We run a gait-testing service and build our own measuring equipment. We need a passive below-knee test leg, right side, that measures the loads in a wearer's shin as he walks. Clinic legs record nothing, and force plates catch only a step or two. The leg has no drive. It must roll over the foot comfortably and report its loads by cable to our acquisition box.

Our prosthetist aligns each leg on the wearer with hand tools, without taking off the foot's cover. The foot goes into ordinary shoes. Use is indoors, but sweat reaches the socket. Walking loads repeat at every step, so fatigue matters as much as strength. This is a premium product: sound readings come before price.

The maker is a small precision workshop with three-axis milling and no composite lay-up. Its moulding press cannot strip a thick, soft hollow part off a core through a narrow neck.

| Need | Target or limit |
|---|---|
| Yearly volume | 50 |
| Wearer | up to 100 kg |
| Load along / across the shin | 950 N / 275 N |
| Moment at the ankle, push-off / heel contact | 140 N m / 45 N m the other way |
| Twist about the shin | 5.5 N m |
| Height, floor to brim | at most 680 mm |
| Mass without cable | at most 2.5 kg |
| Foot length, cover included | at most 315 mm |
| Foot gives at heel contact | at least 10° |
| Toes bend at push-off | at least 7° |
| Alignment at foot and at socket | at least 6° each way; any toe-out angle |
| Readings | three forces, three moments, each within 0 to 3.3 V |
| Supply from our box | 5 V, at most 0.5 W |
| Socket fixing, shared with our other legs | four M6 on a 36 mm square |

---

**What push-off asks**

Push-off governs. With 950 N on the forefoot and 140 N m at the ankle, the load stands 140 / 0.95 = 147 mm ahead of the ankle. Heel contact reverses the moment to 45 N m, so I size every part between foot and socket for a swing from +140 to −45 N m at each step. Twist is small but must not slip a joint.

**A foot that bends without composite**

The obvious foot is one springy blade. We have no lay-up, so it would be aluminium. An end-loaded blade bent through an angle θ carries θ·E·t/L: for 7°, 10 mm thick and 120 mm long, 0.122 × 71,700 × 10 / 120 = 730 MPa, above 7075's yield. I therefore keep the metal stiff and let rubber move. Three milled 7075-T6 members turn on two pins, with cushions between them.

The ankle pin stands 54 mm above the floor. The toe pin is 20 mm ahead of it, at 31 mm, and so takes 950 N × 127 mm = 121 N m. The front bumper sits 36 mm from the toe pin and bears 3.4 kN. The mid-stance pad, also centred 36 mm from its pin, bears 3.9 kN. The rear bumper is 35 mm behind the ankle pin and bears 1.3 kN at heel contact.

All three cushions are preloaded, so that they don't rattle as the rubber takes a set. The rear bumper is squeezed by 2.5 mm and balances the pad at about 13 N m. The front bumper is squeezed by 2 mm, about 840 N, against a hardened steel insert under the forefoot's web. That insert is also the stop against toe drop.

The forefoot ends in two blades. Where they leave the web they are about 10 mm thick and 35 mm wide together, and bending reaches about 80 MPa. Both pins are 10 mm hardened stainless and turn in flanged bushings pressed into the heel member. Two flats on each head lie in a slot of the fork, so the pin can't wear the aluminium ears by turning in them.

**Aligning on the wearer**

Wedges or shims would mean taking the leg apart for each trial. I use the prosthetic dome and pyramid at both ends instead. A 25 mm radius dome rides in a hollow seat, and four inclined M8 set screws bear on the pyramid. Backing one off and advancing its opposite tilts the joint; tightening all four locks it. At 15 N m each screw pushes with about 15 / (0.2 × 0.008) = 9.4 kN. Our dovetail cutter makes the flats 14°, where the usual pyramid has 15°. Our two couplings match each other, but a bought receiver would bear slightly on edge. Diagonally, the pyramid's corners meet the edge of the receiver's throat, which stands 24.06° off the axis as seen from the dome's centre. The corners, 19.5 mm across, stand at 18.37° there and allow only 5.7° of tilt. Turned to 18.8 mm they would stand at 17.82° and allow 6.2°. But at 7° of forward tilt they would then clear the throat by 0.3 mm instead of 0.1, and no longer steady the socket sideways while the screws are slack.

The lower dome's seat is 93 mm above the floor, so that, with the pylon near upright, a straight key passes over the foot cover's rim once the sock's cuff is rolled down. At full forward tilt the front key slopes down by 21°. Where it crosses the rim, 56 mm ahead of the ankle, its underside is 87.4 mm above the floor and the plain rim 92.7, so it would press about 5 mm into the foam. A ball-ended key would reach, but its neck is too weak for 15 N m. A groove 12 mm wide therefore runs through the rim in front, with its floor 0.7 mm below the key. Toe-out is set at a tube clamp.

**Where to measure**

Gauging the pylon itself would need new gauges for each leg length. A separate load cell would need two more bolted joints. A receiver and a tube clamp are needed in any case, so I make them one 7075 piece and gauge the wall between them.

That wall is 34 mm outside and 28 inside, with a section modulus of 2,080 mm³. At 140 N m it bends at 67 MPa, or about 940 microstrain: plenty of signal and modest stress. Four two-grid gauges lie along the axis, and four slanted ones between them. Their eight half bridges give all six loads.

With a gauge factor of 2, a bridge gives only about 3.3 / 4 × 2 × 0.00094 × 1.33 = 0.002 V at push-off, so the amplifier board stands right beside the tube. Its carrier is fixed to the clamp's pad alone, and the printed cover clears the receiver by 0.5 mm. Neither carries load past the gauges. Ten fine leads go from gauges to board. An eight-way plug joins 5 V, ground and six outputs to the cable, which has no clip on the leg and hangs from the plug. Trailing on the floor, it could trip the wearer, so it turns up below the plug, rises beside the socket and is clipped to a belt at his waist, with slack for the knee. Belt and clip come with the leg; a helper must carry the rest of the cable behind him.

**The pylon and its two ends**

The pylon is stock 7075 tube, turned to 29.94 mm over a 25.4 mm bore. Its modulus is 1,270 mm³, so push-off gives 110 MPa of bending and 5 of compression. Clamps at both ends would add a second slit and screw for an adjustment needed only once. The lower end is therefore bonded over a 50 mm tapered stub on the receiver; stub and tube both thin toward their ends, which spreads the load along the glue.

Above, an M5 screw closes the slit clamp at 5 N m, a pull of about 5 kN. Counting only two opposed contacts at 0.15 friction, it holds 2 × 5,000 × 0.15 × 0.015 = 22 N m, against 5.5.

**Nylon at the socket, metal at the screws**

Each limb differs, so the socket is printed in PA12. Nylon creeps under a bolt. An aluminium anchor therefore reaches through the socket's floor with a cross that stands directly on the adapter, and the four M6 screws draw metal onto metal. A clip-on collar hides them.

**Processes at fifty a year**

That volume pays for jigs and simple moulds, not for castings or forgings. Round parts are turned and foot members milled, with both ears of a fork bored in one set-up. Cushions are pressed in two-part moulds. The foam foot can't come off its core through the ankle, so I leave its underside open, draw the core out there, and bond in a denser foam sole. Gauges, connectors, standoffs, screws and sock are bought, as are the cable's belt and clip, which aren't in the model yet.

**Assembly and service**

The foot goes together from the heel member outward: bushings, forefoot and its preload, then the other two cushions and the ankle member, held down by a hand clamp while its pin slides in. The bonded pylon follows, then sock and shell. The module is wired and calibrated on the bench, then clamped on.

To service the socket joint, back off two neighbouring upper set screws; the other two keep the alignment. Lift the socket off and pull the collar down, and the M6 screws are open to a straight key.

**Check against the brief**

The model below still lacks the smaller pyramid corners, a softer rear bumper and the cable's belt and clip. They hold up the leg's release, as do the stresses still to be worked out and the tests of fatigue, the glue joint, the T73 clamp and the pivots' rocking.

- Loads for a 100 kg wearer: the static stresses worked out above reach 115 MPa, and 7075 yields above 400. Those in the pins, the pyramids' necks and bolts and the printed socket are still to be worked out; fatigue and the glue joint are to be tested to ISO 10328 before anyone walks on the leg. The pylon swings from 110 to −35 MPa in bending and is the first place to watch, with the pyramid's neck.
- Twist: met on calculation at the clamp, where it could slip: 22 N m of grip.
- Height: met, 616 mm.
- Mass: close to the limit. The usual masses of such parts give 2.0 kg, but the volumes of these come to about 2.4. To be weighed.
- Foot length: met, about 283 mm; the fit in ordinary shoes is to be tried.
- Heel give: there is room for 12°. At about 150 N/mm the bumper reaches 10° at just 45 N m, with nothing in hand. It must be made softer; how much, with the foam cover's resistance counted in, is to be worked out and then tested.
- Toe bend: there is room for 8°; the bumper's stiffness is to be tested, and the comfort of the whole roll-over tried on a wearer.
- Alignment: missed diagonally, where the pyramid's corners stop the tilt at 5.7°. Forward, back and to each side it is met, 7° at each end, with any toe-out angle. Before the corners are turned smaller, it has to be worked out what then guides the socket sideways while the screws are slack.
- Hand tools with the cover on: met, at full forward tilt through the groove in the foam rim.
- Six readings: provided, each 1.65 ± 1.6 V; accuracy is to be calibrated.
- Supply: met, 0.4 W.
- Socket fixing: met in its pattern, four M6 on a 36 mm square. The other legs' plates must also take the anchor's 32 mm pilot and enter the socket's 62 mm recess, which is to be checked on their drawings.
- Sweat: the anchor, bedded in adhesive, closes the socket's floor; the seal has yet to be proved.
- Fifty a year: suits these processes; not costed.

One weak spot stays open: the pivots rock slightly in their bushings. How far, under load and after wear, must be measured before release. Both receivers stand under constant hoop tension, which 7075-T6 dislikes when damp. A crack could drop the wearer, so they are made overaged (T73), at some loss of strength, and need inspection; the slit clamp must be shown still to bear its screw's 5 N m.

design.py (build123d, millimetres) builds the pieces and their assembly, and ends with product, the parts list, where each made piece names the folder of its shop programs. Its other words: bodies: what moves as one, the first standing still; joins: how the copies of a body hold; joints: a tree, each at 0 in the pose drawn; after: joints that move first; holds_by: the pair that keeps a setting, or hand, or load; stops: copies that meet at the end of a range; cables: drawn only; order: each copy with the way it comes from, and how far; show: about six seconds of the product at work; bends: pressed aside as the other moves; in_place: wound, tied or threaded where it sits; carries: the load of its use; yearly: how many are made in a year; spec: the ratings, loads, sizes and flows of such a product; turn: leaves its place by turning; drives: what moves each axis. Part 1 of 2:

FILE: design.py
"""Instrumented below-knee test leg, right side. The toes point to -x, the big toe is on the -y side, and z runs up the pylon."""

import functools
import math
from itertools import accumulate

from build123d import *


# ---------------------------------------------------------------- heights of the leg
ANKLE_TOP = 93  # seat of the foot's dome, so high that a straight key reaches all four set screws over the shell's rim
CLAMP_Z = 229  # lower end of the sensor tube
ADAPTER_Z = 349  # seat of the socket's dome
SOCKET_Z = 391  # lower edge of the socket
LEAD_IN = 0.5

# ---------------------------------------------------------------- pyramid couplings (the usual prosthetic pyramid and receiver); h counts from the dome's centre
DOME_R, DOME_BASE_H, DOME_TOP_H = 25, 15, 23
DOME_RIM_D = 38.5  # lets the collar's barbs pass
PYRAMID_ROOT_H, PYRAMID_WAIST_H, PYRAMID_TIP_H = 25.2, 30, 35.5
PYRAMID_AF, PYRAMID_D, PYRAMID_BASE_D, PYRAMID_SINK_D = 17, 19.5, 18.6, 12
NECK_BLEND = 0.8  # rounds the root of each flat, where the neck bends at every step
FLAT_ANGLE = 14
SPIGOT_D, SPIGOT_PLAY, SPIGOT_ROOT, KEY_AF, KEY_H = 14, 0.12, 0.4, 12, 3
KEYWAY_L, KEYWAY_DEPTH = 19, 3.3
BOLT_D, BOLT_L, BOLT_GRIP, BOLT_HOLE, BOLT_BORE = 8, 25, 10, 8.5, 14  # the bolt reaches right through the pyramid's neck
MOUTH_D, SEAT_D, THROAT_D, ROOM_D, RING_D = 40, 35, 25, 28, 44
THROAT_H, ROOM_H, RING_H = 28, 32, 36
SET_D, SET_L, SET_H = 8, 14, 30.3
SET_ANGLES = (0, 90, 180, 270)
ALIGN = 7  # degrees of tilt each way
SWIVEL = 3  # turn is no setting: the flats bring it to 0 as the screws close, and with all four out it is free
SEAT_R = DOME_R + 0.02
MOUTH_H = math.sqrt(DOME_R**2 - (SEAT_D / 2) ** 2)
SEAT_H = math.sqrt(SEAT_R**2 - (THROAT_D / 2) ** 2)
FLAT_SLOPE = math.tan(math.radians(FLAT_ANGLE))
CONE_H = MOUTH_H + (RING_D - MOUTH_D) / 2 / FLAT_SLOPE
SPIGOT_H = DOME_BASE_H - KEY_H
LOWER_CENTRE, UPPER_CENTRE = ANKLE_TOP - DOME_BASE_H, ADAPTER_Z + DOME_BASE_H

# ---------------------------------------------------------------- pylon (30 mm prosthetic tube) and its receiver
PYLON_D, PYLON_PLAY, CLAMP_DEPTH = 30, 0.06, 32
PYLON_BORE = 25.4  # the bore of the stock tube
SHANK_D, SHANK_FROM_H, SHANK_H, SHANK_EDGE, PYLON_SEAT_H = 33.5, 34, 46, 1.2, 58
SHANK_NECK_D, SHANK_BLEND = 30.3, 4  # where the shank's 45 degree shoulder blends into the pylon's seat
PYLON_SEAT_ANGLE, PYLON_LAND, GLUE_LINE = 15, 0.35, 0.1  # the pylon's mouth stops on this cone, which centres it and keeps the glue line open
STUB_D, STUB_L, STUB_ROOT, STUB_NOSE = 28, 50, 12, (0.4, 1.5)  # the receiver's stub, bonded into the pylon; from its root it tapers to the tube's bore
STUB_BORE, STUB_BELL, STUB_WALL = 12, 30, 0.8  # its bore opens over this length, to this wall at the tip
ROOM_TOP_H = 38
PYLON_L = CLAMP_Z + CLAMP_DEPTH - LOWER_CENTRE - PYLON_SEAT_H

# ---------------------------------------------------------------- sensing module; z counts from the clamp end
TUBE_D, SHOULDER_H, SHOULDER_BLEND, RING_EDGE = 34, 42, 4, 1.5
TUBE_CENTRE = UPPER_CENTRE - CLAMP_Z
CLAMP_D, CLAMP_H, CLAMP_BLEND = 36, 18, 4
LUG_R, LUG_W, PAD_X, PAD_W = 26, 20, 24, 18
CLAMP_SCREW_X, CLAMP_SPOT_D = -19, 9.5  # close to the bore, so that the screw draws the collar shut without tipping the lugs
SLIT_W, SLIT_SAW_D, SLIT_X, SLIT_Z = 1.5, 63, -13, 19  # the slit runs out just under the pylon's shoulder, so that the collar closes freely
PAD_SCREW_Y, PAD_SCREW_Z, COVER_SCREW_X = 5, 13.5, 20
M3_THREAD, M3_DRILLED = 6, 7.5
GAUGE_Z, GAUGE_T, GAUGE_TAB_Z = 76, 0.3, 10
AXIAL_GAUGE, SHEAR_GAUGE = (7, 12, 2.2), (11, 12, 3)  # width, length, pitch of three solder tabs; an axial gauge's second grid lies across, against drift with temperature
AXIAL_ANGLES, SHEAR_ANGLES = (0, 90, 180, 270), (45, 135, 225, 315)
CARRIER_T, CARRIER_L, CARRIER_Z, CARRIER_NOTCH = 3.42, 77, 8.5, (20, 5)
BOARD_L, BOARD_W, BOARD_T, BOARD_Z, BOARD_CORNER = 88, 44, 1.6, 8.5, 2
BOARD_HOLES = [(along, across) for along in (15, 72) for across in (-17.5, 17.5)]
TRIMMER_AT, TRIMMER_PORT_D = (42.5, 18), 4.5  # one trimmer to each side, under a port in the cover
BUTTON_AT, BUTTON_PORT_D, BUTTON_GUIDE_D, BUTTON_GUIDE_L = 78, 3, 6, 4  # zero button, pressed with a pen through the middle of the dimple
DIMPLE_D, DIMPLE_DEPTH, PORT_RIM_D, PORT_RIM_H = 12, 0.6, 7.5, 0.6
SPACER_D, SPACER_L = 4.2, 8  # M3 press-in standoff, flush with the carrier's back
BOARD_X = PAD_X + SPACER_L
LEAD_D, LEAD_HOLE, LEAD_ROW, LEAD_PITCH = 0.4, 0.5, 73, 1.25  # 10-way 1.25 mm wire-to-board plug of the gauges
LEAD_HEADER, LEAD_PINS_AT, LEAD_PLUG, LEAD_NOSE = (3.5, 14.25, 5.5), 1.05, (3.2, 14.25, 1.2), (12.8, 2.4, 2.8)
POLES, POLE_PITCH, HEADER_AT, HEADER_PIN_HOLE = 8, 3.81, 6, 1.2  # 8-way 3.81 mm pluggable terminal
HEADER_W, HEADER_L, HEADER_H, HEADER_BACK = 32, 7.25, 9.2, 3  # its pins stand off centre, so far from its upper side
HEADER_ROW = HEADER_AT + HEADER_L / 2 - HEADER_BACK
PLUG_W, PLUG_L, PLUG_H, PLUG_NOSE, PLUG_ENTRY_D = 32.5, 12, 8.5, (30, 5, 6.5), 2.4
PLUG_GRIP = 0.02
LEVER = (3, 3, 1.6)
COVER_WALL, COVER_Z, BOX_Z, COVER_TOP = 2, -2, 5.5, 102
SLEEVE_R_LOW, SLEEVE_R_HIGH, BLISTER_R, BLISTER_OUT, BLISTER_Z, BLISTER_AT = 20.4, 24.6, 19, 9.5, 79, 122
BOX_FRONT, BOX_REAR, BOX_W, BOX_CORNER, NECK_W, NECK_REAR = 21.5, 42.5, 52, 3.5, 32, 27
COVER_GAP, LAP_L, LAP_PLAY = 0.5, 1.5, 0.3
TIE_X, TIE_ZS = 38, (25, 95)  # two screws in the inner side draw the cover's halves together
TIE_SINK, TIE_SEAT, TIE_BOSS_D, TIE_POST_D = 1.5, 1.5, 7, 4.4

# ---------------------------------------------------------------- socket end; its plate has the standard four M6 holes on a 36 mm square
HOLE_SQUARE = 36
STEM_D, STEM_BORE, STEM_BLEND, FLANGE_D, FLANGE_T, SKIRT_H = 40, 32, 0.4, 61.5, 9, 7  # the screws' heads lie in the socket's skirt
COLLAR_H = SOCKET_Z - ADAPTER_Z
FLANGE_AT = COLLAR_H + SKIRT_H
ANCHOR_D, ANCHOR_T, ANCHOR_PILOT, ANCHOR_BORE, POCKET_CORNER, LEDGE_W = 80, 6, 4, 25, 1.5, 7
CROSS_H, CROSS_HUB_D, CROSS_ARM_W, CROSS_BLEND = 12, 35, 12, 5  # the anchor's cross reaches through the socket's floor and stands on the adapter
M6_THREAD, M6_DRILLED = 12.5, 14.2
PRINT_PLAY = 0.3
ANCHOR_Z = ADAPTER_Z + FLANGE_AT + FLANGE_T
SOCKET_FLOOR = ANCHOR_Z + CROSS_H + ANCHOR_T
COLLAR_ROWS = [(0, 22), (2.5, 24.8), (7, 26), (14, 26.4), (21, 26.8), (28, 27.4), (35, 28.6), (COLLAR_H, 31.5)]
COLLAR_LAP = 0.3
COLLAR_LUG = (4, 14)  # four lugs reach up between the screws' heads, and stop on the flange
FINGER_L, FINGER_T, FINGER_ARC, FINGER_GAP = 19, 2, 30, 1.2  # four sprung fingers inside the collar
CLIP_Z, CLIP_DEPTH, CLIP_R, CLIP_ANGLE = 38.5, 0.6, 3, 35  # their barbs clip into this round groove in the adapter's stem
SOCKET_WALL = 4.5
BOWL_T, BOWL_H = 4, 16  # the wall thickens by so much toward the floor, over about this height
SOCKET_ROWS = [  # z, then the radius at 0 (rear), 45, 90 (outer side), 135, 180 (front), 225, 270 and 315 degrees
    (SOCKET_Z, 32, 32, 32, 32, 32, 32, 32, 32),
    (406, 42, 42, 42, 43, 45, 46, 44, 42),
    (422, 51, 53, 53, 55, 57, 58, 55, 52),
    (438, 57, 62, 62, 63, 66, 67, 63, 61),
    (455, 61, 67, 67, 68, 72, 73, 69, 68),
    (480, 63, 69, 70, 71, 76, 78, 73, 73),
    (510, 63, 69, 70, 73, 79, 82, 76, 76),
    (540, 63, 70, 71, 74, 80, 83, 77, 77),
    (580, 65, 72, 73, 74, 79, 83, 77, 77),
    (620, 65, 72, 71, 73, 78, 81, 75, 75),
]
BRIM = [(0, 527), (18, 527), (31, 533), (45, 555), (58, 580), (75, 602), (105, 614), (125, 608), (146, 588), (165, 570), (182, 562),
        (198, 569), (215, 589), (232, 599), (250, 596), (264, 586), (281, 564), (293, 544), (305, 533), (320, 528), (340, 527)]  # angle, z
BAR_Z, BAR_AT, BAR_DEPTH, BAR_SPREAD, BAR_HEIGHT = 542, 175, 8, 21, 8  # the bar that bears on the patellar tendon

# ---------------------------------------------------------------- jointed foot; points are x, z and the corner's radius
ANKLE_PIN, TOE_PIN = (0, 54), (-20, 31)
HEEL_STRIKE, MID_STANCE, PUSH_OFF = 12, 10, 8  # degrees of travel
HEEL_W, FORK_GAP, FORK_W = 30, 33.2, 46
PIN_D, PIN_PLAY, PIN_HEAD_D, PIN_HEAD_H, PIN_KEY, PIN_KEY_DEPTH = 10, 0.04, 16, 3, 6, 4.5  # a greased slip fit in both ears
PIN_AF, PIN_AF_PLAY, PIN_SINK = 12, 0.1, 1.5  # two flats of the head lie in a slot of the inner ear, so that the pin turns in its bushings only
PIN_SLOT, PIN_SLOT_OPEN, PIN_SLOT_CORNER = 9.5, 15, 4  # the slot's ends, from the pin; on the forefoot it runs out at the rear
PIN_FLOAT = 0.1  # the washer seats on the pin's end, so far off the outer ear, and the screw doesn't squeeze the fork
PIN_HEAD_Y, PIN_END_Y = PIN_SINK - FORK_W / 2, FORK_W / 2 + PIN_FLOAT
PIN_THREAD, PIN_DRILLED = 13, 16
BUSH_D, BUSH_L, BUSH_FLANGE_D, BUSH_FLANGE_T, BUSH_EDGE = 16, 13, 20, 1.4, 0.8  # the flanges leave 0.2 a side in a fork
BUSH_GRIP, BUSH_BORE = 0.2, 10.5  # pressed in, the bore closes to 10.2
FRONT_SQUEEZE, REAR_SQUEEZE, PAD_SQUEEZE = 2, 2.5, 0.3  # preloads, more than the urethane sets by; rear bumper and pad balance at 13 N m
PAD_ANGLE, PAD_LOW, PAD_HIGH, PAD_FROM, PAD_TO, PAD_WIDTH, PAD_PEG_AT = 20, -7, 6, 23, 49, 29, 31  # measured from the ankle pin
SEAT_ANGLE, BUMPER_AT, BUMPER_T, BUMPER_L, BUMPER_W, BUMPER_WAIST = 42, 36, 20, 24, 32, 1.5  # front bumper, measured from the toe pin
PEG_D, PEG_L, PEG_HOLE, PEG_Y = 6, 7, 8, 7  # two pegs clock pad and front bumper; they are longer than the gap that opens over the pad
RUBBER_GRIP = 0.4  # interference of pegs and rear bumper, on the diameter
HEEL_X, HEEL_TOP, TAIL_Z, REAR_D, REAR_WAIST, HEEL_CUP, TAIL_CUP = 35, 28, 50, 20, 17, 6.5, 2  # rear bumper; its cup is deeper than the tail lifts
SOLE_Z, SOLE_EDGE, KEEL_Z, HEEL_REAR, CHIN_X, WEB_X, NOSE_X, NOSE_R = 9, 2, 20, 52, -39, -44, -58, 10
HEEL_WINDOWS = [(1, 31, 13), (16, 19, 10)]
SLOT_Z, SLOT_REAR, SLOT_CORNER, DECK_Z, BOSS_D = 67.5, 20, 5.5, 82, 40
ANKLE_POCKET = (-31, 7.2, 15, 9, 4)  # x, y, length, width, depth
HORN_X, HORN_W, HORN_TOP, EAR_TOP = -62, 32.8, 52, 41
INSERT_T, INSERT_SCREWS = 6.35, [(-33.5, y) for y in (-5.5, 5.5)]
INSERT_PLAN = [(-14, 7, 3), (-29, 13, 6), (-39, 13, 6), (-50, 8, 3)]  # x, y, radius, one side
M5_THREAD, M5_DRILLED = 11, 12.4


def ahead(pin, angle, along, above):
    """The x and z of a point on a line that rises forward from a pin."""
    c, s = math.cos(math.radians(angle)), math.sin(math.radians(angle))
    return pin[0] - along * c + above * s, pin[1] + along * s + above * c


at_pad, at_bumper = functools.partial(ahead, ANKLE_PIN, PAD_ANGLE), functools.partial(ahead, TOE_PIN, SEAT_ANGLE)
HEEL_SIDE = [(HEEL_REAR + 1, SOLE_Z, 0), (HEEL_REAR + 1, HEEL_TOP, 0), (12, HEEL_TOP, 7), (12, 83, 12), (*at_pad(16, PAD_LOW), 6), (*at_pad(52, PAD_LOW), 6), (*at_pad(56, -3.5), 3),
             (*at_pad(60, -3.5), 0), (*at_bumper(53, 0), 0), (*at_bumper(17, 0), 6), (CHIN_X, 30, 5), (CHIN_X, KEEL_Z, 0), (-8, KEEL_Z, 12), (8, SOLE_Z, 12)]
ANKLE_SIDE = [(-47, ANKLE_TOP, 0), (*at_pad(53, PAD_HIGH), 0), (*at_pad(23.5, PAD_HIGH), 6), (-2, 32, 12), (12, TAIL_Z, 6), (50, TAIL_Z, 0), (50, 56, 0),
              (34, 58, 10), (21, ANKLE_TOP, 0)]
ANKLE_PLAN = [(49, 10, 8), (19, FORK_W / 2, 12), (-22, FORK_W / 2, 14), (-46, 14, 10)]  # x, y, radius, one side
FOREFOOT_SIDE = [(-10, KEEL_Z, 10), (-10, EAR_TOP, 10), (-56, EAR_TOP, 6), (-68, HORN_TOP, 0), (-80, HORN_TOP, 0), (-82, 34, 12), (-147, 15, 40), (-179, 14, 0), (-179, SOLE_Z, 0),
                 (-143, SOLE_Z, 40), (-100, 19, 100), (-70, KEEL_Z, 100)]
FOREFOOT_PLAN = [(-9, FORK_W / 2, 0), (-104, FORK_W / 2, 100), (-152, 29, 100), (-178, 28, 9.5), (-178, 8, 9.5), (-92, 5.5, 5.5)]  # one side

# ---------------------------------------------------------------- foot shell and sock: lines that run from the sole up to the rim
SOLE_TOP, SOLE_DRAFT, SOLE_PLAY = 21, 0.5, 0.1
SOLE_PLAN = [(57, 15, 12), (5, 32, 50), (-75, 29.5, 200), (-185, 36, 16)]  # x, y, radius, one side
SOLE_SEAT = [(-190, 12), (-150, 14), (-90, 26), (-30, 33), (0, 50), (28, 64), (36, 64), (36, SOLE_TOP), (60, SOLE_TOP)]  # x, z: the last's widest line, then under the heel lock
SHELL_TOP, SHELL_FALL, SHELL_EDGE, OPENING = 90.5, 0.04, 2, (40, 26)
GROOVE_W, GROOVE_DEPTH, GROOVE_CORNER, GROOVE_L = 12, 3, 2.5, 60  # lets the front set screw's key through the rim at full forward tilt; its depth counts from the key's axis
SHELL_LINES = [
    [(-145, -27, 0), (-152, -33, 4), (-160, -38, 11), (-164, -40, 21), (-158, -37, 31), (-136, -33, 39), (-102, -27, 51), (-66, -22, 72), (-46, -19)],  # ball
    [(-166, -25, 0), (-180, -29, 4), (-196, -31, 12), (-205, -32, 23), (-195, -29, 33), (-160, -25, 39), (-116, -19, 52), (-74, -16, 73), (-52, -14)],
    [(-172, -17, 0), (-192, -18, 4), (-210, -19, 12), (-219, -19, 24), (-208, -18, 35), (-170, -15, 40), (-122, -11, 53), (-78, -9, 74), (-56, -8)],  # big toe
    [(-174, 4, 0), (-193, 5, 4), (-209, 5, 11), (-216, 5, 21), (-206, 5, 32), (-170, 3, 39), (-122, 2, 53), (-79, 1, 74), (-58, 2)],
    [(-170, 18, 0), (-187, 19, 4), (-201, 20, 10), (-207, 20, 19), (-197, 19, 30), (-164, 16, 37), (-119, 12, 51), (-77, 9, 72), (-56, 10)],
    [(-163, 29, 0), (-177, 31, 3), (-189, 33, 9), (-195, 33, 17), (-186, 32, 27), (-156, 28, 33), (-113, 22, 47), (-72, 17, 69), (-52, 17)],
    [(-153, 37, 0), (-165, 41, 3), (-175, 44, 8), (-180, 45, 15), (-172, 44, 23), (-145, 38, 29), (-104, 31, 42), (-64, 25, 66), (-44, 23)],  # little toe
    [(-130, 41, 0), (-135, 47, 3), (-139, 52, 8), (-140, 53, 15), (-135, 51, 22), (-115, 46, 29), (-85, 38, 42), (-50, 31, 65), (-31, 29)],
    [(-50, 32, 0), (-52, 38, 3), (-54, 42, 8), (-55, 44, 16), (-53, 43, 25), (-46, 41, 35), (-33, 38, 50), (-18, 36, 69), (-6, 35)],  # outer edge
    [(22, 24, 0), (23, 29, 3), (24, 33, 9), (25, 35, 18), (25, 35, 28), (25, 34, 40), (24, 33, 54), (23, 32, 72), (22, 31)],
    [(42, 15, 0), (47, 19, 3), (52, 22, 9), (54, 23, 18), (54, 23, 28), (52, 22, 40), (49, 21, 54), (45, 20, 72), (43, 19)],
    [(49, 0, 0), (56, 0, 3), (62, 0, 9), (64, 0, 18), (64, 0, 28), (62, 0, 40), (58, 0, 54), (54, 0, 72), (51, 0)],  # heel
    [(42, -15, 0), (47, -19, 3), (52, -22, 9), (54, -24, 18), (54, -24, 28), (52, -23, 40), (49, -22, 54), (45, -20, 72), (43, -19)],
    [(22, -22, 0), (22, -27, 3), (22, -33, 9), (23, -36, 18), (23, -37, 28), (23, -36, 40), (23, -34, 54), (22, -32, 72), (22, -31)],
    [(-15, -9, 0), (-14, -17, 3), (-13, -25, 10), (-12, -33, 19), (-10, -37, 29), (-8, -37, 41), (-5, -35, 55), (-2, -35, 73), (0, -35)],
    [(-58, -4, 0), (-58, -14, 4), (-57, -24, 11), (-56, -33, 20), (-54, -37, 31), (-48, -36, 42), (-38, -35, 55), (-26, -33, 73), (-19, -33)],  # arch
    [(-108, -16, 0), (-108, -24, 4), (-108, -32, 11), (-107, -39, 20), (-103, -40, 30), (-92, -37, 40), (-72, -33, 53), (-48, -28, 72), (-34, -27)],
]
TOES, CLEFTS = (2, 3, 4, 5, 6), (2.6, 3.5, 4.5, 5.5)  # counted in lines
TOE_ROUND = 9  # how far a toe's tip curves back to the cleft
TOE_SHARE = (0, 0.15, 0.7, 1, 0.75, 0, 0, 0, 0)  # at each point of a line: its share of that, and how deep the clefts are
CLEFT_DEEP = (0, 0, 2, 2, 4.5, 0, 0, 0, 0)
SOCK_T, CUFF_T = 0.9, 2.2
LAST_LINES = [  # the shell's room, one side, from the toes to the heel; it fits toe blades and heel with the sock between
    [(-178, 0, 8), (-180, 0, 11), (-179, 0, 15), (-168, 0, 17), (-142, 0, 22), (-114, 0, 34), (-90, 0, 49), (-71, 0, 67), (-53, 0, 81)],
    [(-176, 25, 8), (-178, 26, 11), (-177, 26, 15), (-167, 23, 17), (-142, 19, 22), (-113, 16, 33), (-88, 14, 48), (-68, 12, 66), (-50, 12, 81)],
    [(-146, 29, 8), (-146, 30, 11), (-146, 30, 15), (-140, 29, 19), (-124, 26, 25), (-101, 24, 34), (-79, 23, 47), (-59, 19, 65), (-39, 20, 81)],
    [(-88, 14, 8), (-88, 19, 12), (-88, 25, 18), (-86, 26, 25), (-80, 26, 33), (-69, 26, 42), (-55, 25, 53), (-39, 23, 68), (-24, 25, 81)],
    [(-24, 9, 8), (-24, 15, 12), (-24, 24, 19), (-23, 29, 28), (-22, 29, 38), (-20, 29, 48), (-16, 28, 59), (-11, 27, 71), (-7, 26, 81)],
    [(10, 15, 8), (10, 17, 11), (9, 20, 19), (8, 24, 29), (8, 27, 40), (8, 29, 50), (9, 28, 60), (11, 26, 71), (13, 25, 81)],
    [(35, 15, 8), (38, 16, 11), (38, 16, 19), (38, 16, 29), (36, 18, 40), (34, 19, 50), (33, 20, 60), (31, 21, 71), (29, 20, 81)],
    [(47, 11, 8), (48, 12, 11), (48, 12, 19), (48, 12, 29), (48, 12, 40), (48, 12, 50), (46, 12, 60), (43, 12, 71), (40, 11, 81)],
    [(52, 0, 8), (53, 0, 11), (53, 0, 19), (53, 0, 29), (53, 0, 40), (52, 0, 50), (51, 0, 60), (47, 0, 71), (43, 0, 81)],
]
OPENING_AT = (180, 160, 140, 120, 98, 72, 46, 22, 0)  # the angle at which each of these lines passes through the opening
CUFF = [(-28, 0, 116), (-27, 9, 113), (-21, 16, 111), (-14, 22, 109), (-3, 27, 109), (13, 27, 113), (26, 19, 115), (30, 9, 115),  # where they end, all round
        (30, 0, 116), (28, -9, 116), (22, -17, 117), (11, -23, 121), (-3, -24, 124), (-13, -20, 123), (-20, -15, 121), (-26, -8, 118)]
HEEL_LOCK, LOCK_AT = 4, (3, 3.04)  # how far a lip of the shell reaches over the heel member's ledge, and its underside, counted in a line's points
LOCK_ROUND, LOCK_RAMP = (0.4, 0.9), (1, 0.9, 0.5)  # its share of that where it begins at each side, and up its lead-in

UP, DOWN = (Align.CENTER, Align.CENTER, Align.MIN), (Align.CENTER, Align.CENTER, Align.MAX)


# ================================================================ curves and skins
def rounded(corners):
    """A face in the XY plane from corners (x, y) or (x, y, radius)."""
    points, ends = [Vector(c[0], c[1]) for c in corners], []
    for k, (p, c) in enumerate(zip(points, corners)):
        a, b, r = (points[k - 1] - p).normalized(), (points[(k + 1) % len(points)] - p).normalized(), c[2] if len(c) > 2 else 0
        half = math.acos(a.dot(b)) / 2
        ends.append((p + a * (r / math.tan(half)), p + (a + b).normalized() * (r / math.sin(half) - r), p + b * (r / math.tan(half))) if r else (p, None, p))
    edges = []
    for (start, middle, end), (following, _, _) in zip(ends, ends[1:] + ends[:1]):
        edges += [Edge.make_three_point_arc(start, middle, end)] if middle else []
        edges += [Edge.make_line(end, following)] if (following - end).length > 1e-5 else []
    face = Face(Wire(edges))
    return face if face.normal_at().Z > 0 else -face


def both_sides(corners):
    return rounded(corners + [(x, -y, r) for x, y, r in reversed(corners)])


def turned(corners):
    """Revolves a half section of corners (radius, z) about Z."""
    return Solid.revolve(Plane.XZ * rounded(corners), 360, Axis.Z)


def spline(knots, values, period=None):
    """The cubic spline through values at knots, as a function; with a period it closes."""
    if period:
        knots, values = [k + turn for turn in (-period, 0, period) for k in knots], list(values) * 3
    h = [b - a for a, b in zip(knots, knots[1:])]
    d = [(b - a) / step for a, b, step in zip(values, values[1:], h)]
    m = d + d[-1:]
    for _ in range(16):
        m[0], m[-1] = (3 * d[0] - m[1]) / 2, (3 * d[-1] - m[-2]) / 2
        for i in range(1, len(h)):
            m[i] = (h[i] * (3 * d[i - 1] - m[i - 1]) + h[i - 1] * (3 * d[i] - m[i + 1])) / (2 * (h[i - 1] + h[i]))

    def value(at):
        i = max(0, min(sum(k <= at for k in knots) - 1, len(h) - 1))
        t = (at - knots[i]) / h[i]
        return (1 + 2 * t) * (1 - t) ** 2 * values[i] + t * t * (3 - 2 * t) * values[i + 1] + h[i] * t * (1 - t) * ((1 - t) * m[i] - t * m[i + 1])

    return value


def net(lines, stations, levels):
    """Rings of points on the smooth surface through lines; stations count in lines, levels in a line's points. Also gives each station's parameter."""
    knots = [0, *accumulate(math.sqrt(math.dist(a[3], b[3])) for a, b in zip(lines, lines[1:] + lines[:1]))]
    places = [knots[int(s)] + s % 1 * (knots[int(s) + 1] - knots[int(s)]) for s in stations]
    upward = [[spline(range(len(line)), [p[axis] for p in line]) for line in lines] for axis in range(3)]
    around = [[spline(knots[:-1], [f(level) for f in axis], knots[-1]) for axis in upward] for level in levels]
    return [[Vector(x(t), y(t), z(t)) for t in places] for x, y, z in around], places + knots[-1:]


def inward(rings):
    """The inward normal at each point of clockwise rings."""
    return [[(row[(i + 1) % len(row)] - row[i - 1]).cross(rings[min(j + 1, len(rings) - 1)][i] - rings[max(j - 1, 0)][i]).normalized() for i in range(len(row))]
            for j, row in enumerate(rings)]


def sideways(normal):
    return Vector(normal.X, normal.Y).normalized()


def ring(row, places):
    """A closed outline through points, as two tangent splines; their unequal pace keeps a loft from turning it."""
    m = len(row) // 2
    first, middle = (row[1] - row[-1]) / (places[1] + places[-1] - places[-2]), (row[m + 1] - row[m - 1]) / (places[m + 1] - places[m - 1])
    return Wire([Edge.make_spline(row[:m + 1], [first, middle], parameters=places[:m + 1], scale=False),
                 Edge.make_spline(row[m:] + row[:1], [middle / 2, first / 2], parameters=[2 * t for t in places[m:]], scale=False)])


def lofted(bands, places):
    """The solid within bands of rings that follow each other, closed flat at the first and the last ring."""
    wires = [[ring(row, places) for row in band] for band in bands]
    return Solid(Shell([Face(wires[0][0]), *(face for band in wires for face in Shell.make_loft(band).faces()), Face(wires[-1][-1])])).fix()


def cup(outside, inside, places):
    """A cup from its outer and inner bands of rings, each from the bottom up, with a half-round rim."""
    *_, below, top = outside[-1]
    rim = [[(a + b) / 2 + (a - b) / 2 * math.cos(t) + (a - c).normalized() * ((a - b).length / 2 * math.sin(t)) for a, b, c in zip(top, inside[-1][-1], below)]
           for t in (k * math.pi / 4 for k in range(5))]
    return lofted([*outside, rim, *(band[::-1] for band in inside[::-1])], places)


def side_plane(y=0):
    """Sketches in x and z; the normal points to -y."""
    return Plane.XZ.offset(-y)


def slope_plane(pin, angle, along, above):
    """A seat that rises forward from a pin: its normal points up, its x to the rear."""
    x, z = ahead(pin, angle, along, above)
    return Plane(Location((x, 0, z), (0, angle, 0)))


def blind_hole(place, d, depth):
    """A drilled hole that ends in the drill's point, going down from a place."""
    return place * turned([(0, 0), (d / 2, 0), (d / 2, -depth), (0, -depth - d / 2 / math.tan(math.radians(59)))])


def tapped_hole(place, d, pitch, thread, drilled):
    return blind_hole(place, d - pitch, drilled) + place * Solid.make_cylinder(d / 2, thread, Plane.XY.offset(-thread))


# ================================================================ socket end
def make_socket():
    angles = range(0, 360, 6)
    rows = [spline(range(0, 360, 45), row[1:], 360) for row in SOCKET_ROWS]
    upward = {a: spline([row[0] for row in SOCKET_ROWS], [row(a) for row in rows]) for a in angles}
    brim = spline(*zip(*BRIM), 360)

    def point(a, z, depth):
        bar = BAR_DEPTH * math.exp(-(((a - BAR_AT) / BAR_SPREAD) ** 4) - ((z - BAR_Z) / BAR_HEIGHT) ** 2)
        r = upward[a](z) - bar - depth(z) * math.hypot(1, (upward[a](z + 1) - upward[a](z - 1)) / 2)
        return Vector(r * math.cos(math.radians(a)), r * math.sin(math.radians(a)), z - SOCKET_Z)

    wall = lambda z0, depth: [[point(a, z0 + (brim(a) - z0) * k / 30, depth) for a in angles] for k in range(31)]
    pocket = lambda d, floor, mouth: turned([(0, floor), (d / 2 + PRINT_PLAY, floor, POCKET_CORNER), (d / 2 + PRINT_PLAY, mouth), (0, mouth)])
    seat, floor = ANCHOR_Z - SOCKET_Z, SOCKET_FLOOR - SOCKET_Z
    with BuildPart() as part:
        add(cup([wall(SOCKET_Z, lambda z: 0)], [wall(SOCKET_FLOOR, lambda z: SOCKET_WALL + BOWL_T * math.exp((SOCKET_FLOOR - z) / BOWL_H))], [*angles, 360]))
        add([pocket(FLANGE_D, seat, 0), pocket(ANCHOR_D, seat + CROSS_H, floor)], mode=Mode.SUBTRACT)
        with Locations((0, 0, seat + CROSS_H)):  # the anchor's rim lies on a ledge; over the flange, the floor is relieved for the adhesive
            Cylinder(ANCHOR_D / 2 - LEDGE_W, PRINT_PLAY, align=DOWN, mode=Mode.SUBTRACT)
        extrude(Pos(0, 0, seat - POCKET_CORNER) * anchor_cross(PRINT_PLAY), floor - seat, mode=Mode.SUBTRACT)
    return part.part


ANCHOR_HOLES = GridLocations(HOLE_SQUARE, HOLE_SQUARE, 2, 2).locations
CROSS_R, PILOT_R = HOLE_SQUARE / math.sqrt(2) + CROSS_ARM_W / 2, (STEM_BORE - 0.1) / 2
ANCHOR_OUTSIDE = [(PILOT_R - LEAD_IN, -ANCHOR_PILOT), (PILOT_R, LEAD_IN - ANCHOR_PILOT), (PILOT_R, 0), (CROSS_R + 1, 0), (CROSS_R + 1, CROSS_H), (ANCHOR_D / 2 - POCKET_CORNER, CROSS_H),
                  (ANCHOR_D / 2, CROSS_H + POCKET_CORNER), (ANCHOR_D / 2, CROSS_H + ANCHOR_T - LEAD_IN), (ANCHOR_D / 2 - LEAD_IN, CROSS_H + ANCHOR_T)]
ANCHOR_TAPS = [place * Rot(180, 0, 0) for place in ANCHOR_HOLES]


def anchor_cross(play=0):
    with BuildSketch() as sketch:
        Circle(CROSS_HUB_D / 2 + play)
        for angle in (45, 135):
            SlotOverall(2 * (CROSS_R + play), CROSS_ARM_W + 2 * play, rotation=angle)
        fillet([v for v in sketch.vertices() if math.hypot(v.X, v.Y) < CROSS_HUB_D / 2 + 1 and abs(v.Y) > 1], CROSS_BLEND - play)
    return sketch.face()


def make_socket_anchor():
    # Bedded in urethane adhesive, it shuts the socket's floor against sweat. The screws draw its cross onto the adapter, metal on metal, so no nylon lies under their preload
    with BuildPart() as part:
        add(turned([(0, CROSS_H), (ANCHOR_BORE / 2, CROSS_H), (ANCHOR_BORE / 2, -ANCHOR_PILOT), *ANCHOR_OUTSIDE, (0, CROSS_H + ANCHOR_T)]))
        with BuildSketch():
            Circle(ANCHOR_D / 2)
            add(anchor_cross(), mode=Mode.SUBTRACT)
        extrude(amount=CROSS_H, mode=Mode.SUBTRACT)
        add([tapped_hole(place, 6, 1, M6_THREAD, M6_DRILLED) for place in ANCHOR_TAPS], mode=Mode.SUBTRACT)
    return part.part


def clip_corners(r):
    """The section of the stem's groove, and of a barb that lies in it, out to a radius."""
    angle = math.radians(CLIP_ANGLE)
    apex = STEM_D / 2 - CLIP_DEPTH - CLIP_R * (1 / math.cos(angle) - 1)
    half = (r - apex) / math.tan(angle)
    return [(r, CLIP_Z - half), (apex, CLIP_Z, CLIP_R), (r, CLIP_Z + half)]


ADAPTER_TOP = FLANGE_AT + FLANGE_T
ADAPTER_OUTSIDE = [(STEM_D / 2 - LEAD_IN, 0), (STEM_D / 2, LEAD_IN), (STEM_D / 2, FLANGE_AT, STEM_BLEND), (FLANGE_D / 2, FLANGE_AT), (FLANGE_D / 2, ADAPTER_TOP - POCKET_CORNER),
                   (FLANGE_D / 2 - POCKET_CORNER, ADAPTER_TOP)]
ADAPTER_INSIDE = [(STEM_BORE / 2 + LEAD_IN, ADAPTER_TOP), (STEM_BORE / 2, ADAPTER_TOP - LEAD_IN), (STEM_BORE / 2, BOLT_GRIP)]


def keyway():
    """The slot that clocks a pyramid."""
    return rounded([(x * KEYWAY_L / 2, y * KEY_AF / 2, 4) for x, y in ((1, 1), (-1, 1), (-1, -1), (1, -1))])


def make_socket_adapter():
    with BuildPart() as part:
        add(turned([(BOLT_HOLE / 2, 0), *ADAPTER_OUTSIDE, *ADAPTER_INSIDE, (BOLT_HOLE / 2, BOLT_GRIP)]))
        add(turned(clip_corners(STEM_D / 2 + 1)), mode=Mode.SUBTRACT)
        extrude(keyway(), KEYWAY_DEPTH, mode=Mode.SUBTRACT)
        with Locations((0, 0, FLANGE_AT)), Locations(*ANCHOR_HOLES):
            Cylinder(6.6 / 2, FLANGE_T, align=UP, mode=Mode.SUBTRACT)
    return part.part


def make_collar():
    # It clips on and pulls off by hand, with about 35 N, and then bares the four anchor screws
    bore, root = STEM_D / 2 + PRINT_PLAY, COLLAR_H - FINGER_L
    back = bore + FINGER_T
    sector = lambda corners, arc: Solid.revolve(Rot(0, 0, -arc / 2) * (Plane.XZ * rounded(corners)), arc, Axis.Z)
    room = sector([(bore - 1, root), (back + FINGER_GAP, root), (back + FINGER_GAP, COLLAR_H), (bore - 1, COLLAR_H)], FINGER_ARC + 2 * math.degrees(FINGER_GAP / bore))
    finger = sector([(bore, root), *clip_corners(bore), (bore, COLLAR_H), (back, COLLAR_H), (back, root)], FINGER_ARC)
    laps = [p for z, r in COLLAR_ROWS[2:-1] for p in ((r + COLLAR_LAP / 2, z - COLLAR_LAP), (r - COLLAR_LAP / 2, z + COLLAR_LAP))]
    with BuildPart() as part:
        add(turned([(bore, 0), COLLAR_ROWS[0][::-1], (*COLLAR_ROWS[1][::-1], 4), *laps, COLLAR_ROWS[-1][::-1], (bore + 1, COLLAR_H), (bore, COLLAR_H - 1)]))
        with Locations((0, 0, COLLAR_H)), PolarLocations(bore + 2 + COLLAR_LUG[0] / 2, 4):
            Box(*COLLAR_LUG, SKIRT_H, align=UP)
        with PolarLocations(0, 4, start_angle=45):
            add(room, mode=Mode.SUBTRACT)
            add(finger)
    return part.part


# ================================================================ couplings and pylon; the couplings' origin is the dome's centre, the pylon's is its lower end
def make_dome():
    with BuildPart() as part:
        Sphere(DOME_R)
        with Locations((0, 0, DOME_BASE_H)):
            Cylinder(DOME_RIM_D / 2, DOME_TOP_H - DOME_BASE_H, align=UP, mode=Mode.INTERSECT)
        Hole(SPIGOT_D / 2)
        chamfer(part.edges().filter_by(GeomType.CIRCLE).group_by(Axis.Z)[-1].sort_by(SortBy.RADIUS)[0], LEAD_IN)  # leads the spigot in, and clears its root
    return part.part


PYRAMID_OUTSIDE = [((SPIGOT_D - SPIGOT_PLAY) / 2 - LEAD_IN, SPIGOT_H), ((SPIGOT_D - SPIGOT_PLAY) / 2, SPIGOT_H + LEAD_IN), ((SPIGOT_D - SPIGOT_PLAY) / 2, DOME_TOP_H, SPIGOT_ROOT),
                   (PYRAMID_BASE_D / 2, DOME_TOP_H), (PYRAMID_BASE_D / 2, PYRAMID_ROOT_H), (PYRAMID_D / 2, PYRAMID_WAIST_H), (PYRAMID_D / 2, PYRAMID_TIP_H - LEAD_IN),
                   (PYRAMID_D / 2 - LEAD_IN, PYRAMID_TIP_H)]


def flat_at(h):
    """How far a flat of the pyramid is from its axis."""
    return PYRAMID_AF / 2 - (PYRAMID_TIP_H - h) * FLAT_SLOPE


def make_pyramid():
    with BuildPart() as part:
        add(turned([(BOLT_D / 2, SPIGOT_H), *PYRAMID_OUTSIDE, (PYRAMID_SINK_D / 2, PYRAMID_TIP_H), (BOLT_D / 2, PYRAMID_TIP_H - (PYRAMID_SINK_D - BOLT_D) / 2)]))
        flat = rounded([(flat_at(PYRAMID_ROOT_H), PYRAMID_ROOT_H, NECK_BLEND), (PYRAMID_D, PYRAMID_ROOT_H), (PYRAMID_D, PYRAMID_TIP_H), (flat_at(PYRAMID_TIP_H), PYRAMID_TIP_H)])
        for angle in SET_ANGLES:
            extrude(Rot(0, 0, angle) * (side_plane() * flat), PYRAMID_D, both=True, mode=Mode.SUBTRACT)
        with Locations(*[(0, side * ((KEY_AF - SPIGOT_PLAY) / 2 + 2), SPIGOT_H) for side in (-1, 1)]):
            Box(SPIGOT_D, 4, KEY_H + LEAD_IN, align=UP, mode=Mode.SUBTRACT)
    return part.part


RECEIVER_OUTSIDE = [(MOUTH_D / 2, MOUTH_H), (RING_D / 2, CONE_H)]
RECEIVER_INSIDE = [(ROOM_D / 2, ROOM_H), (THROAT_D / 2, THROAT_H), (THROAT_D / 2, MOUTH_H)]
PYLON_R, PYLON_EDGE = (PYLON_D - PYLON_PLAY) / 2, 0.4
STUB_TIP_R, STUB_TOP_H, RECEIVER_HOLE = PYLON_BORE / 2 - GLUE_LINE, PYLON_SEAT_H + STUB_L, THROAT_D - 1


def pylon_seat(r):
    """How far above the pylon's end its conical seat has this radius."""
    return (PYLON_R - PYLON_LAND - r) / math.tan(math.radians(PYLON_SEAT_ANGLE))


SHANK_NECK_H = PYLON_SEAT_H + pylon_seat(SHANK_NECK_D / 2)
SHANK_OUTSIDE = [(RING_D / 2, SHANK_FROM_H, 8), (SHANK_D / 2, SHANK_H, 20), (SHANK_D / 2, SHANK_NECK_H - (SHANK_D - SHANK_NECK_D) / 2, SHANK_EDGE), (SHANK_NECK_D / 2, SHANK_NECK_H, SHANK_BLEND),
                 (STUB_D / 2, PYLON_SEAT_H + pylon_seat(STUB_D / 2), STUB_ROOT), (STUB_TIP_R, STUB_TOP_H - STUB_NOSE[1]), (STUB_TIP_R - STUB_NOSE[0], STUB_TOP_H)]
STUB_INSIDE = [(STUB_TIP_R - STUB_NOSE[0] - STUB_WALL, STUB_TOP_H), (STUB_BORE / 2, STUB_TOP_H - STUB_BELL)]
SHANK_INSIDE = [*STUB_INSIDE, (STUB_BORE / 2, ROOM_TOP_H + (RECEIVER_HOLE - STUB_BORE) / 2 / math.tan(math.radians(70))), (RECEIVER_HOLE / 2, ROOM_TOP_H), (ROOM_D / 2, ROOM_TOP_H)]


def set_screw_place(angle):
    """A set screw's outer face, when its tip bears on the pyramid; z points out of the hole."""
    return Rot(0, 0, angle) * Pos(flat_at(SET_H), 0, SET_H) * Rot(0, 90 + FLAT_ANGLE, 0) * Pos(0, 0, SET_L)


def receiver_cuts():
    """The hollow seat and the four tapped holes of a receiver."""
    return [Solid.make_sphere(SEAT_R), *(set_screw_place(a) * Solid.make_cylinder(SET_D / 2, SET_L + 3, Plane.XY.offset(-SET_L)) for a in SET_ANGLES)]


def make_lower_receiver():
    with BuildPart() as part:
        add(turned([*RECEIVER_OUTSIDE, *SHANK_OUTSIDE, *SHANK_INSIDE, *RECEIVER_INSIDE]))
        add(receiver_cuts(), mode=Mode.SUBTRACT)
    return part.part


PYLON_INSIDE = [(PYLON_R - PYLON_LAND, 0), (STUB_D / 2 + GLUE_LINE, pylon_seat(STUB_D / 2 + GLUE_LINE), STUB_ROOT), (PYLON_BORE / 2, STUB_L - STUB_NOSE[1])]


def make_pylon():
    with BuildPart() as part:
        Cylinder(PYLON_R, PYLON_L, align=UP)
        chamfer(part.edges().sort_by(Axis.Z)[-1], PYLON_EDGE)
        Hole(PYLON_BORE / 2)
        add(turned([(0, 0), *PYLON_INSIDE, (0, PYLON_INSIDE[-1][1])]), mode=Mode.SUBTRACT)
    return part.part


# ================================================================ sensing module; its origin is the middle of the clamp end
def clamp_outline():
    with BuildSketch() as sketch:
        Rectangle(LUG_R + 1, LUG_W, align=(Align.MAX, Align.CENTER))
        Circle(LUG_R, mode=Mode.INTERSECT)
        Rectangle(PAD_X, PAD_W, align=(Align.MIN, Align.CENTER))
        Circle(CLAMP_D / 2)
        fillet([v for v in sketch.vertices() if abs(math.hypot(v.X, v.Y) - CLAMP_D / 2) < 0.01 and abs(v.Y) > 1], CLAMP_BLEND)
    return sketch.face()


def from_top(corners):
    """Receiver corners in the sensor tube's heights."""
    return [(r, TUBE_CENTRE - h, *radius) for r, h, *radius in corners]


TUBE_SHOULDER = from_top([(TUBE_D / 2, SHOULDER_H, SHOULDER_BLEND), (RING_D / 2, RING_H, RING_EDGE)])
TUBE_OUTSIDE = [(LUG_R, 0), (LUG_R, CLAMP_H), (TUBE_D / 2, CLAMP_H), *TUBE_SHOULDER, *from_top(RECEIVER_OUTSIDE[::-1])]
TUBE_SEAT = [(PYLON_D / 2 + 0.3, 0), (PYLON_D / 2, 0.3), (PYLON_D / 2, CLAMP_DEPTH), (ROOM_D / 2, CLAMP_DEPTH)]
TUBE_INSIDE = [*TUBE_SEAT, *from_top(RECEIVER_INSIDE)]
TUBE_TOP = Pos(0, 0, TUBE_CENTRE) * Rot(180, 0, 0)


def make_sensor_tube():
    with BuildPart() as part:
        add(turned([*TUBE_OUTSIDE, *TUBE_INSIDE[::-1]]))
        add([TUBE_TOP * cut for cut in receiver_cuts()], mode=Mode.SUBTRACT)
        with BuildSketch():
            Circle(LUG_R + 1)
            add(clamp_outline(), mode=Mode.SUBTRACT)
        extrude(amount=CLAMP_H, mode=Mode.SUBTRACT)
        with BuildSketch(side_plane()), Locations((SLIT_X - SLIT_SAW_D / 2, 0)):
            SlotCenterToCenter(2 * SLIT_Z, SLIT_SAW_D, rotation=90)
        extrude(amount=SLIT_W / 2, both=True, mode=Mode.SUBTRACT)
        with Locations(Location((CLAMP_SCREW_X, 0, CLAMP_H / 2), (-90, 0, 0))):
            Cylinder(5.5 / 2, LUG_W, align=UP, mode=Mode.SUBTRACT)
            Cylinder(5 / 2, LUG_W, align=DOWN, mode=Mode.SUBTRACT)
            with Locations((0, 0, LUG_W / 2)):
                Cylinder(CLAMP_SPOT_D / 2, LUG_W, align=UP, mode=Mode.SUBTRACT)
        for y in (-PAD_SCREW_Y, PAD_SCREW_Y):
            add(tapped_hole(Location((PAD_X, y, PAD_SCREW_Z), (0, 90, 0)), 3, 0.5, M3_THREAD, M3_DRILLED), mode=Mode.SUBTRACT)
            add(tapped_hole(Location((COVER_SCREW_X, y, 0), (180, 0, 0)), 3, 0.5, M3_THREAD, M3_DRILLED), mode=Mode.SUBTRACT)
    return part.part


def gauge(width, length, pitch):
    """An encapsulated foil gauge on the tube's wall, with its solder dots."""
    r, arc = TUBE_D / 2, math.degrees(width / (TUBE_D / 2))
    with BuildPart() as part:
        add(Solid.revolve(Rot(0, 0, -arc / 2) * (Plane.XZ * rounded([(r, 0), (r + GAUGE_T, 0), (r + GAUGE_T, length), (r, length)])), arc, Axis.Z))
        with Locations(*[Rot(0, 0, math.degrees(tab / r)) * Location((r + GAUGE_T / 2, 0, GAUGE_TAB_Z), (0, 90, 0)) for tab in (-pitch, 0, pitch)]):
            Cylinder(0.8, 0.5, align=UP)
    return part.part


def make_axial_gauge():
    return gauge(*AXIAL_GAUGE)


def make_shear_gauge():
    return gauge(*SHEAR_GAUGE)


def upright(x, z):
    """The place of a plate that stands behind the tube: its x runs up, its y to the inner side, its z to the rear."""
    return Plane((x, 0, z), x_dir=(0, 0, 1), z_dir=(1, 0, 0)).location


CARRIER_HOLES = [(along + BOARD_Z - CARRIER_Z, across) for along, across in BOARD_HOLES]
CARRIER_SINKS = [(PAD_SCREW_Z - CARRIER_Z, y) for y in (-PAD_SCREW_Y, PAD_SCREW_Y)]


def carrier_outline():
    notch, deep = CARRIER_NOTCH
    return both_sides([(0, BOARD_W / 2, 1.5), (CARRIER_L, BOARD_W / 2, 1.5), (CARRIER_L, notch / 2, 1.5), (CARRIER_L - deep, notch / 2, 1.5)])


def make_carrier_plate():
    with BuildPart() as part:
        extrude(carrier_outline(), CARRIER_T)
        with Locations(*CARRIER_HOLES):
            Hole(SPACER_D / 2)
        with Locations(*[(x, y, CARRIER_T) for x, y in CARRIER_SINKS]):
            CounterSinkHole(3.4 / 2, 6.72 / 2, counter_sink_angle=90)
    return part.part


POLE_PLACES = [(k - (POLES - 1) / 2) * POLE_PITCH for k in range(POLES)]
LEAD_POLES = ("S3", "A4", "S4", "GND", "A1", "+3V3", "S1", "A2", "S2", "A3")  # pins 1 to 10 of the gauges' plug and header: the middle tab of each gauge, and their supply
LEAD_PLACES = [((len(LEAD_POLES) - 1) / 2 - k) * LEAD_PITCH for k in range(len(LEAD_POLES))]  # across the board; pin 1 lies on the leg's inner side, and no leads cross


def make_board():
    with BuildPart() as part:
        with BuildSketch():
            RectangleRounded(BOARD_L, BOARD_W, BOARD_CORNER, align=(Align.MIN, Align.CENTER))
        extrude(amount=BOARD_T)
        with Locations(*BOARD_HOLES):
            Hole(3.2 / 2)
        with Locations(*[(HEADER_ROW, y) for y in POLE_PLACES]):
            Hole(HEADER_PIN_HOLE / 2)
        with Locations(*[(LEAD_ROW, y) for y in LEAD_PLACES]):
            Hole(LEAD_HOLE / 2)
    return part.part


def plug_nose(nose, play=0):
    """The keyed nose of a plug: two corners are cut off, so that it goes in one way only."""
    w, l, corner = nose[0] / 2 + play, nose[1] / 2 + play, 0.3 * nose[1]
    return both_sides([(-l, w, 0), (l - corner, w, 0), (l, w - corner, 0)])


def make_gauge_header():
    thick, _, high = LEAD_HEADER
    with BuildPart() as part:
        Box(*LEAD_HEADER, align=UP)
        extrude(Pos(0, 0, high) * plug_nose(LEAD_NOSE, -PLUG_GRIP), -LEAD_NOSE[2], mode=Mode.SUBTRACT)
        with Locations(*[Location((thick / 2, y, LEAD_PINS_AT), (0, 90, 0)) for y in LEAD_PLACES]):
            Box(0.3, 0.3, 2.3, align=UP)
    return part.part

def make_gauge_plug():
    with BuildPart() as part:
        Box(*LEAD_PLUG, align=UP)
        extrude(plug_nose(LEAD_NOSE), 0.3 - LEAD_NOSE[2])
        with Locations(*[(0, y, LEAD_PLUG[2]) for y in LEAD_PLACES]):
            Hole(LEAD_D, LEAD_PLUG[2])
    return part.part


def make_header():
    with BuildPart() as part:
        Box(HEADER_L, HEADER_W, HEADER_H, align=UP)
        extrude(Pos(0, 0, HEADER_H) * plug_nose(PLUG_NOSE, -PLUG_GRIP), -PLUG_NOSE[2], mode=Mode.SUBTRACT)
        with Locations(*[(HEADER_ROW - HEADER_AT, y) for y in POLE_PLACES]):
            Box(0.8, 0.8, 3.4, align=DOWN)
    return part.part


LEVER_AT = (LEVER[0] - PLUG_L) / 2 + 0.6
ENTRY_AT = PLUG_H / 2 - 0.5


def lever_roots():
    """What the plug's body holds of its push levers."""
    width = POLES * POLE_PITCH
    return Solid.extrude(side_plane(width / 2) * rounded([(-LEVER[0] / 2, 0), (-LEVER[0] / 2, -2), (LEVER[0] / 2 + 1, -2), (LEVER[0] / 2, 0)]), (0, -width, 0))


def make_plug():
    with BuildPart() as part:
        Box(PLUG_L, PLUG_W, PLUG_H, align=UP)
        chamfer(part.edges().filter_by(Axis.Y).group_by(Axis.Z)[-1].sort_by(Axis.X)[-1], 1.5)
        extrude(plug_nose(PLUG_NOSE), 0.3 - PLUG_NOSE[2])
        with Locations(*[Location((-PLUG_L / 2, y, ENTRY_AT), (0, 90, 0)) for y in POLE_PLACES]):
            Cylinder(PLUG_ENTRY_D / 2, 4, align=UP, mode=Mode.SUBTRACT)
        with Locations((LEVER_AT, 0, PLUG_H)):
            add(lever_roots(), mode=Mode.SUBTRACT)
    return part.part


def make_plug_levers():
    with BuildPart() as part:
        add(lever_roots())
        with Locations(*[(0, y) for y in POLE_PLACES]):
            Box(LEVER[0], LEVER[1], LEVER[2] / 2, align=UP)
    return part.part


@functools.cache
def cover_body(inset):
    """The cover's outside, or what lies so far within it."""
    low, high = COVER_Z + inset, COVER_TOP - inset
    radius = lambda z: SLEEVE_R_LOW + (SLEEVE_R_HIGH - SLEEVE_R_LOW) * (z - COVER_Z) / (COVER_TOP - COVER_Z) - inset
    with BuildPart() as part:
        with Locations((BOX_FRONT + inset, 0, BOX_Z + inset)):
            Box(BOX_REAR - BOX_FRONT - 2 * inset, BOX_W - 2 * inset, high - BOX_Z - inset, align=(Align.MIN, Align.CENTER, Align.MIN))
        fillet(part.edges().filter_by(Axis.Z), BOX_CORNER - inset)
        fillet(part.edges().group_by(Axis.Z)[-1] + part.edges().group_by(Axis.Z)[0], BOX_CORNER - 0.5 - inset)
        with Locations((0, 0, low)):
            Box(NECK_REAR - inset, NECK_W - 2 * inset, high - low, align=(Align.MIN, Align.CENTER, Align.MIN))
        add(turned([(0, low), (radius(low), low, max(1.5 - inset, 0)), (radius(high), high, max(1.5 - inset, 0)), (0, high)]))
        for side in (-1, 1):
            with Locations(Rot(0, 0, side * BLISTER_AT) * Pos(BLISTER_OUT, 0, BLISTER_Z)):
                Sphere(BLISTER_R - inset, rotation=(0, 90, 0))
    return part.part


TIES = [Location((TIE_X, TIE_SINK - BOX_W / 2, z), (90, 0, 0)) for z in TIE_ZS]
BUTTON = Location((BOX_REAR, 0, BOARD_Z + BUTTON_AT), (0, -90, 0))


def cover_half(side):
    # Hangs on the clamp's pad alone and clears the receiver, so that it carries no load past the gauges
    half = lambda y: Solid.make_box(200, 100, 200, Plane((-100, y - 100 * (side < 0), -50)))
    no_lap = BUTTON * Solid.make_cylinder(DIMPLE_D / 2 + 1 + LAP_PLAY * (side < 0), 2 * COVER_WALL)
    with BuildPart() as part:
        add(cover_body(0) & half(0))
        if side < 0:
            add((cover_body(COVER_WALL / 2 + LAP_PLAY / 2) & half(LAP_L) & Solid.make_box(200, 100, 200, Plane((-100, 0, -50)))) - no_lap)
        else:
            add(cover_body(COVER_WALL / 2 - LAP_PLAY / 2) - half(LAP_L + LAP_PLAY) - no_lap, mode=Mode.SUBTRACT)
        add(cover_body(COVER_WALL), mode=Mode.SUBTRACT)
        with Locations(*TIES):
            if side < 0:
                Cylinder(TIE_BOSS_D / 2, TIE_SEAT, align=DOWN)
                Cylinder(2.5 / 2, TIE_SEAT, align=DOWN, mode=Mode.SUBTRACT)
                Cylinder(4.8 / 2, TIE_SINK, align=UP, mode=Mode.SUBTRACT)
            else:
                with Locations((0, 0, -TIE_SEAT)):
                    Cylinder(TIE_POST_D / 2, BOX_W - TIE_SINK - TIE_SEAT - COVER_WALL / 2, align=DOWN)
                    Cylinder(1.8 / 2, 10, align=DOWN, mode=Mode.SUBTRACT)
                    Cone(1.8 / 2, 1.8 / 2 + 0.3, 0.3, align=DOWN, mode=Mode.SUBTRACT)
                with Locations((0, 0, TIE_SINK - BOX_W / 2 - LAP_L - LAP_PLAY)):  # the post's web to the rear wall
                    Box(BOX_REAR - COVER_WALL / 2 - TIE_X, TIE_POST_D, BOX_W / 2 - LAP_L - LAP_PLAY - COVER_WALL, align=(Align.MIN, Align.CENTER, Align.MAX))
        add(BUTTON * Solid.make_cylinder(BUTTON_GUIDE_D / 2, COVER_WALL + BUTTON_GUIDE_L) & half(0))
        with Locations(BUTTON):
            Cone(DIMPLE_D / 2, DIMPLE_D / 2 - DIMPLE_DEPTH, DIMPLE_DEPTH, align=UP, mode=Mode.SUBTRACT)
            Cylinder(BUTTON_PORT_D / 2, COVER_WALL + BUTTON_GUIDE_L, align=UP, mode=Mode.SUBTRACT)
        with Locations((0, 0, COVER_TOP - COVER_WALL)):
            Cylinder(RING_D / 2 + COVER_GAP, COVER_WALL, align=UP, mode=Mode.SUBTRACT)
        with Locations((0, 0, COVER_Z)):
            Cylinder(PYLON_D / 2 + 2 * COVER_GAP, COVER_WALL, align=UP, mode=Mode.SUBTRACT)
            with Locations((COVER_SCREW_X, side * PAD_SCREW_Y)):
                Cylinder(3.4 / 2, COVER_WALL, align=UP, mode=Mode.SUBTRACT)
            with Locations((SLIT_X, 0)):
                Box(LUG_R, BOX_W, CLAMP_H + COVER_GAP - COVER_Z, align=(Align.MAX, Align.CENTER, Align.MIN), mode=Mode.SUBTRACT)
        with Locations((BOX_REAR, 0, BOARD_Z + HEADER_AT)):
            Box(2 * COVER_WALL, HEADER_W + 2 * COVER_GAP, HEADER_L + 2 * COVER_GAP, mode=Mode.SUBTRACT)
        with Locations(Location((BOX_REAR, side * TRIMMER_AT[1], BOARD_Z + TRIMMER_AT[0]), (0, 90, 0))):
            Cone(PORT_RIM_D / 2, PORT_RIM_D / 2 - PORT_RIM_H, PORT_RIM_H, align=UP)
            Cylinder(TRIMMER_PORT_D / 2, 2 * COVER_WALL, mode=Mode.SUBTRACT)
    return part.part


def make_inner_cover():
    return cover_half(-1)


def make_outer_cover():
    return cover_half(1)


# ================================================================ jointed foot; its origin is on the floor under the ankle
def cross_bore(at, d, width):
    """A bore through a member from side to side, with a lead-in at both ends."""
    mouth = [(d / 2, width / 2 - LEAD_IN), (d / 2 + LEAD_IN, width / 2)]
    return side_plane() * (Pos(*at) * turned([(0, -width / 2), *((r, -y) for r, y in reversed(mouth)), *mouth, (0, width / 2)]))


def on_pin(pin, y):
    """A place on a pivot, facing outward."""
    return Location((pin[0], y, pin[1]), (math.copysign(90, -y), 0, 0))


def pin_slot(pin, rear):
    """The floor of the slot that keys a pin's head."""
    return on_pin(pin, PIN_HEAD_Y) * both_sides([(x, PIN_AF / 2, PIN_SLOT_CORNER) for x in (rear, -PIN_SLOT)])


def pin_hole(pin):
    """The hole through both ears of a fork, with its lead-in in the slot's floor."""
    return on_pin(pin, PIN_HEAD_Y) * turned([(0, -FORK_W), (PIN_D / 2, -FORK_W), (PIN_D / 2, -LEAD_IN), (PIN_D / 2 + LEAD_IN, 0), (0, 0)])


def on_sole(plan):
    """A member's plan, standing on the sole, with the edge that bears on the shell rounded."""
    body = Solid.extrude(Pos(0, 0, SOLE_Z) * plan, (0, 0, ANKLE_TOP))
    return body.fillet(SOLE_EDGE, body.edges().group_by(Axis.Z)[0])


def peg_places(seat):
    return [seat.location * Pos(0, y) for y in (-PEG_Y, PEG_Y)]


def peg_hole(place):
    return blind_hole(place, PEG_D, PEG_HOLE) + place * turned([(0, 0), (PEG_D / 2 + LEAD_IN, 0), (0, -PEG_D / 2 - LEAD_IN)])


def heel_plan():
    return both_sides([(HEEL_REAR, HEEL_W / 2, HEEL_W / 2), (NOSE_X, HEEL_W / 2, NOSE_R)])


PAD_SEAT = slope_plane(ANKLE_PIN, PAD_ANGLE, PAD_PEG_AT, PAD_LOW)
INSERT_TAPS = [Location((x, y, KEEL_Z), (180, 0, 0)) for x, y in INSERT_SCREWS]
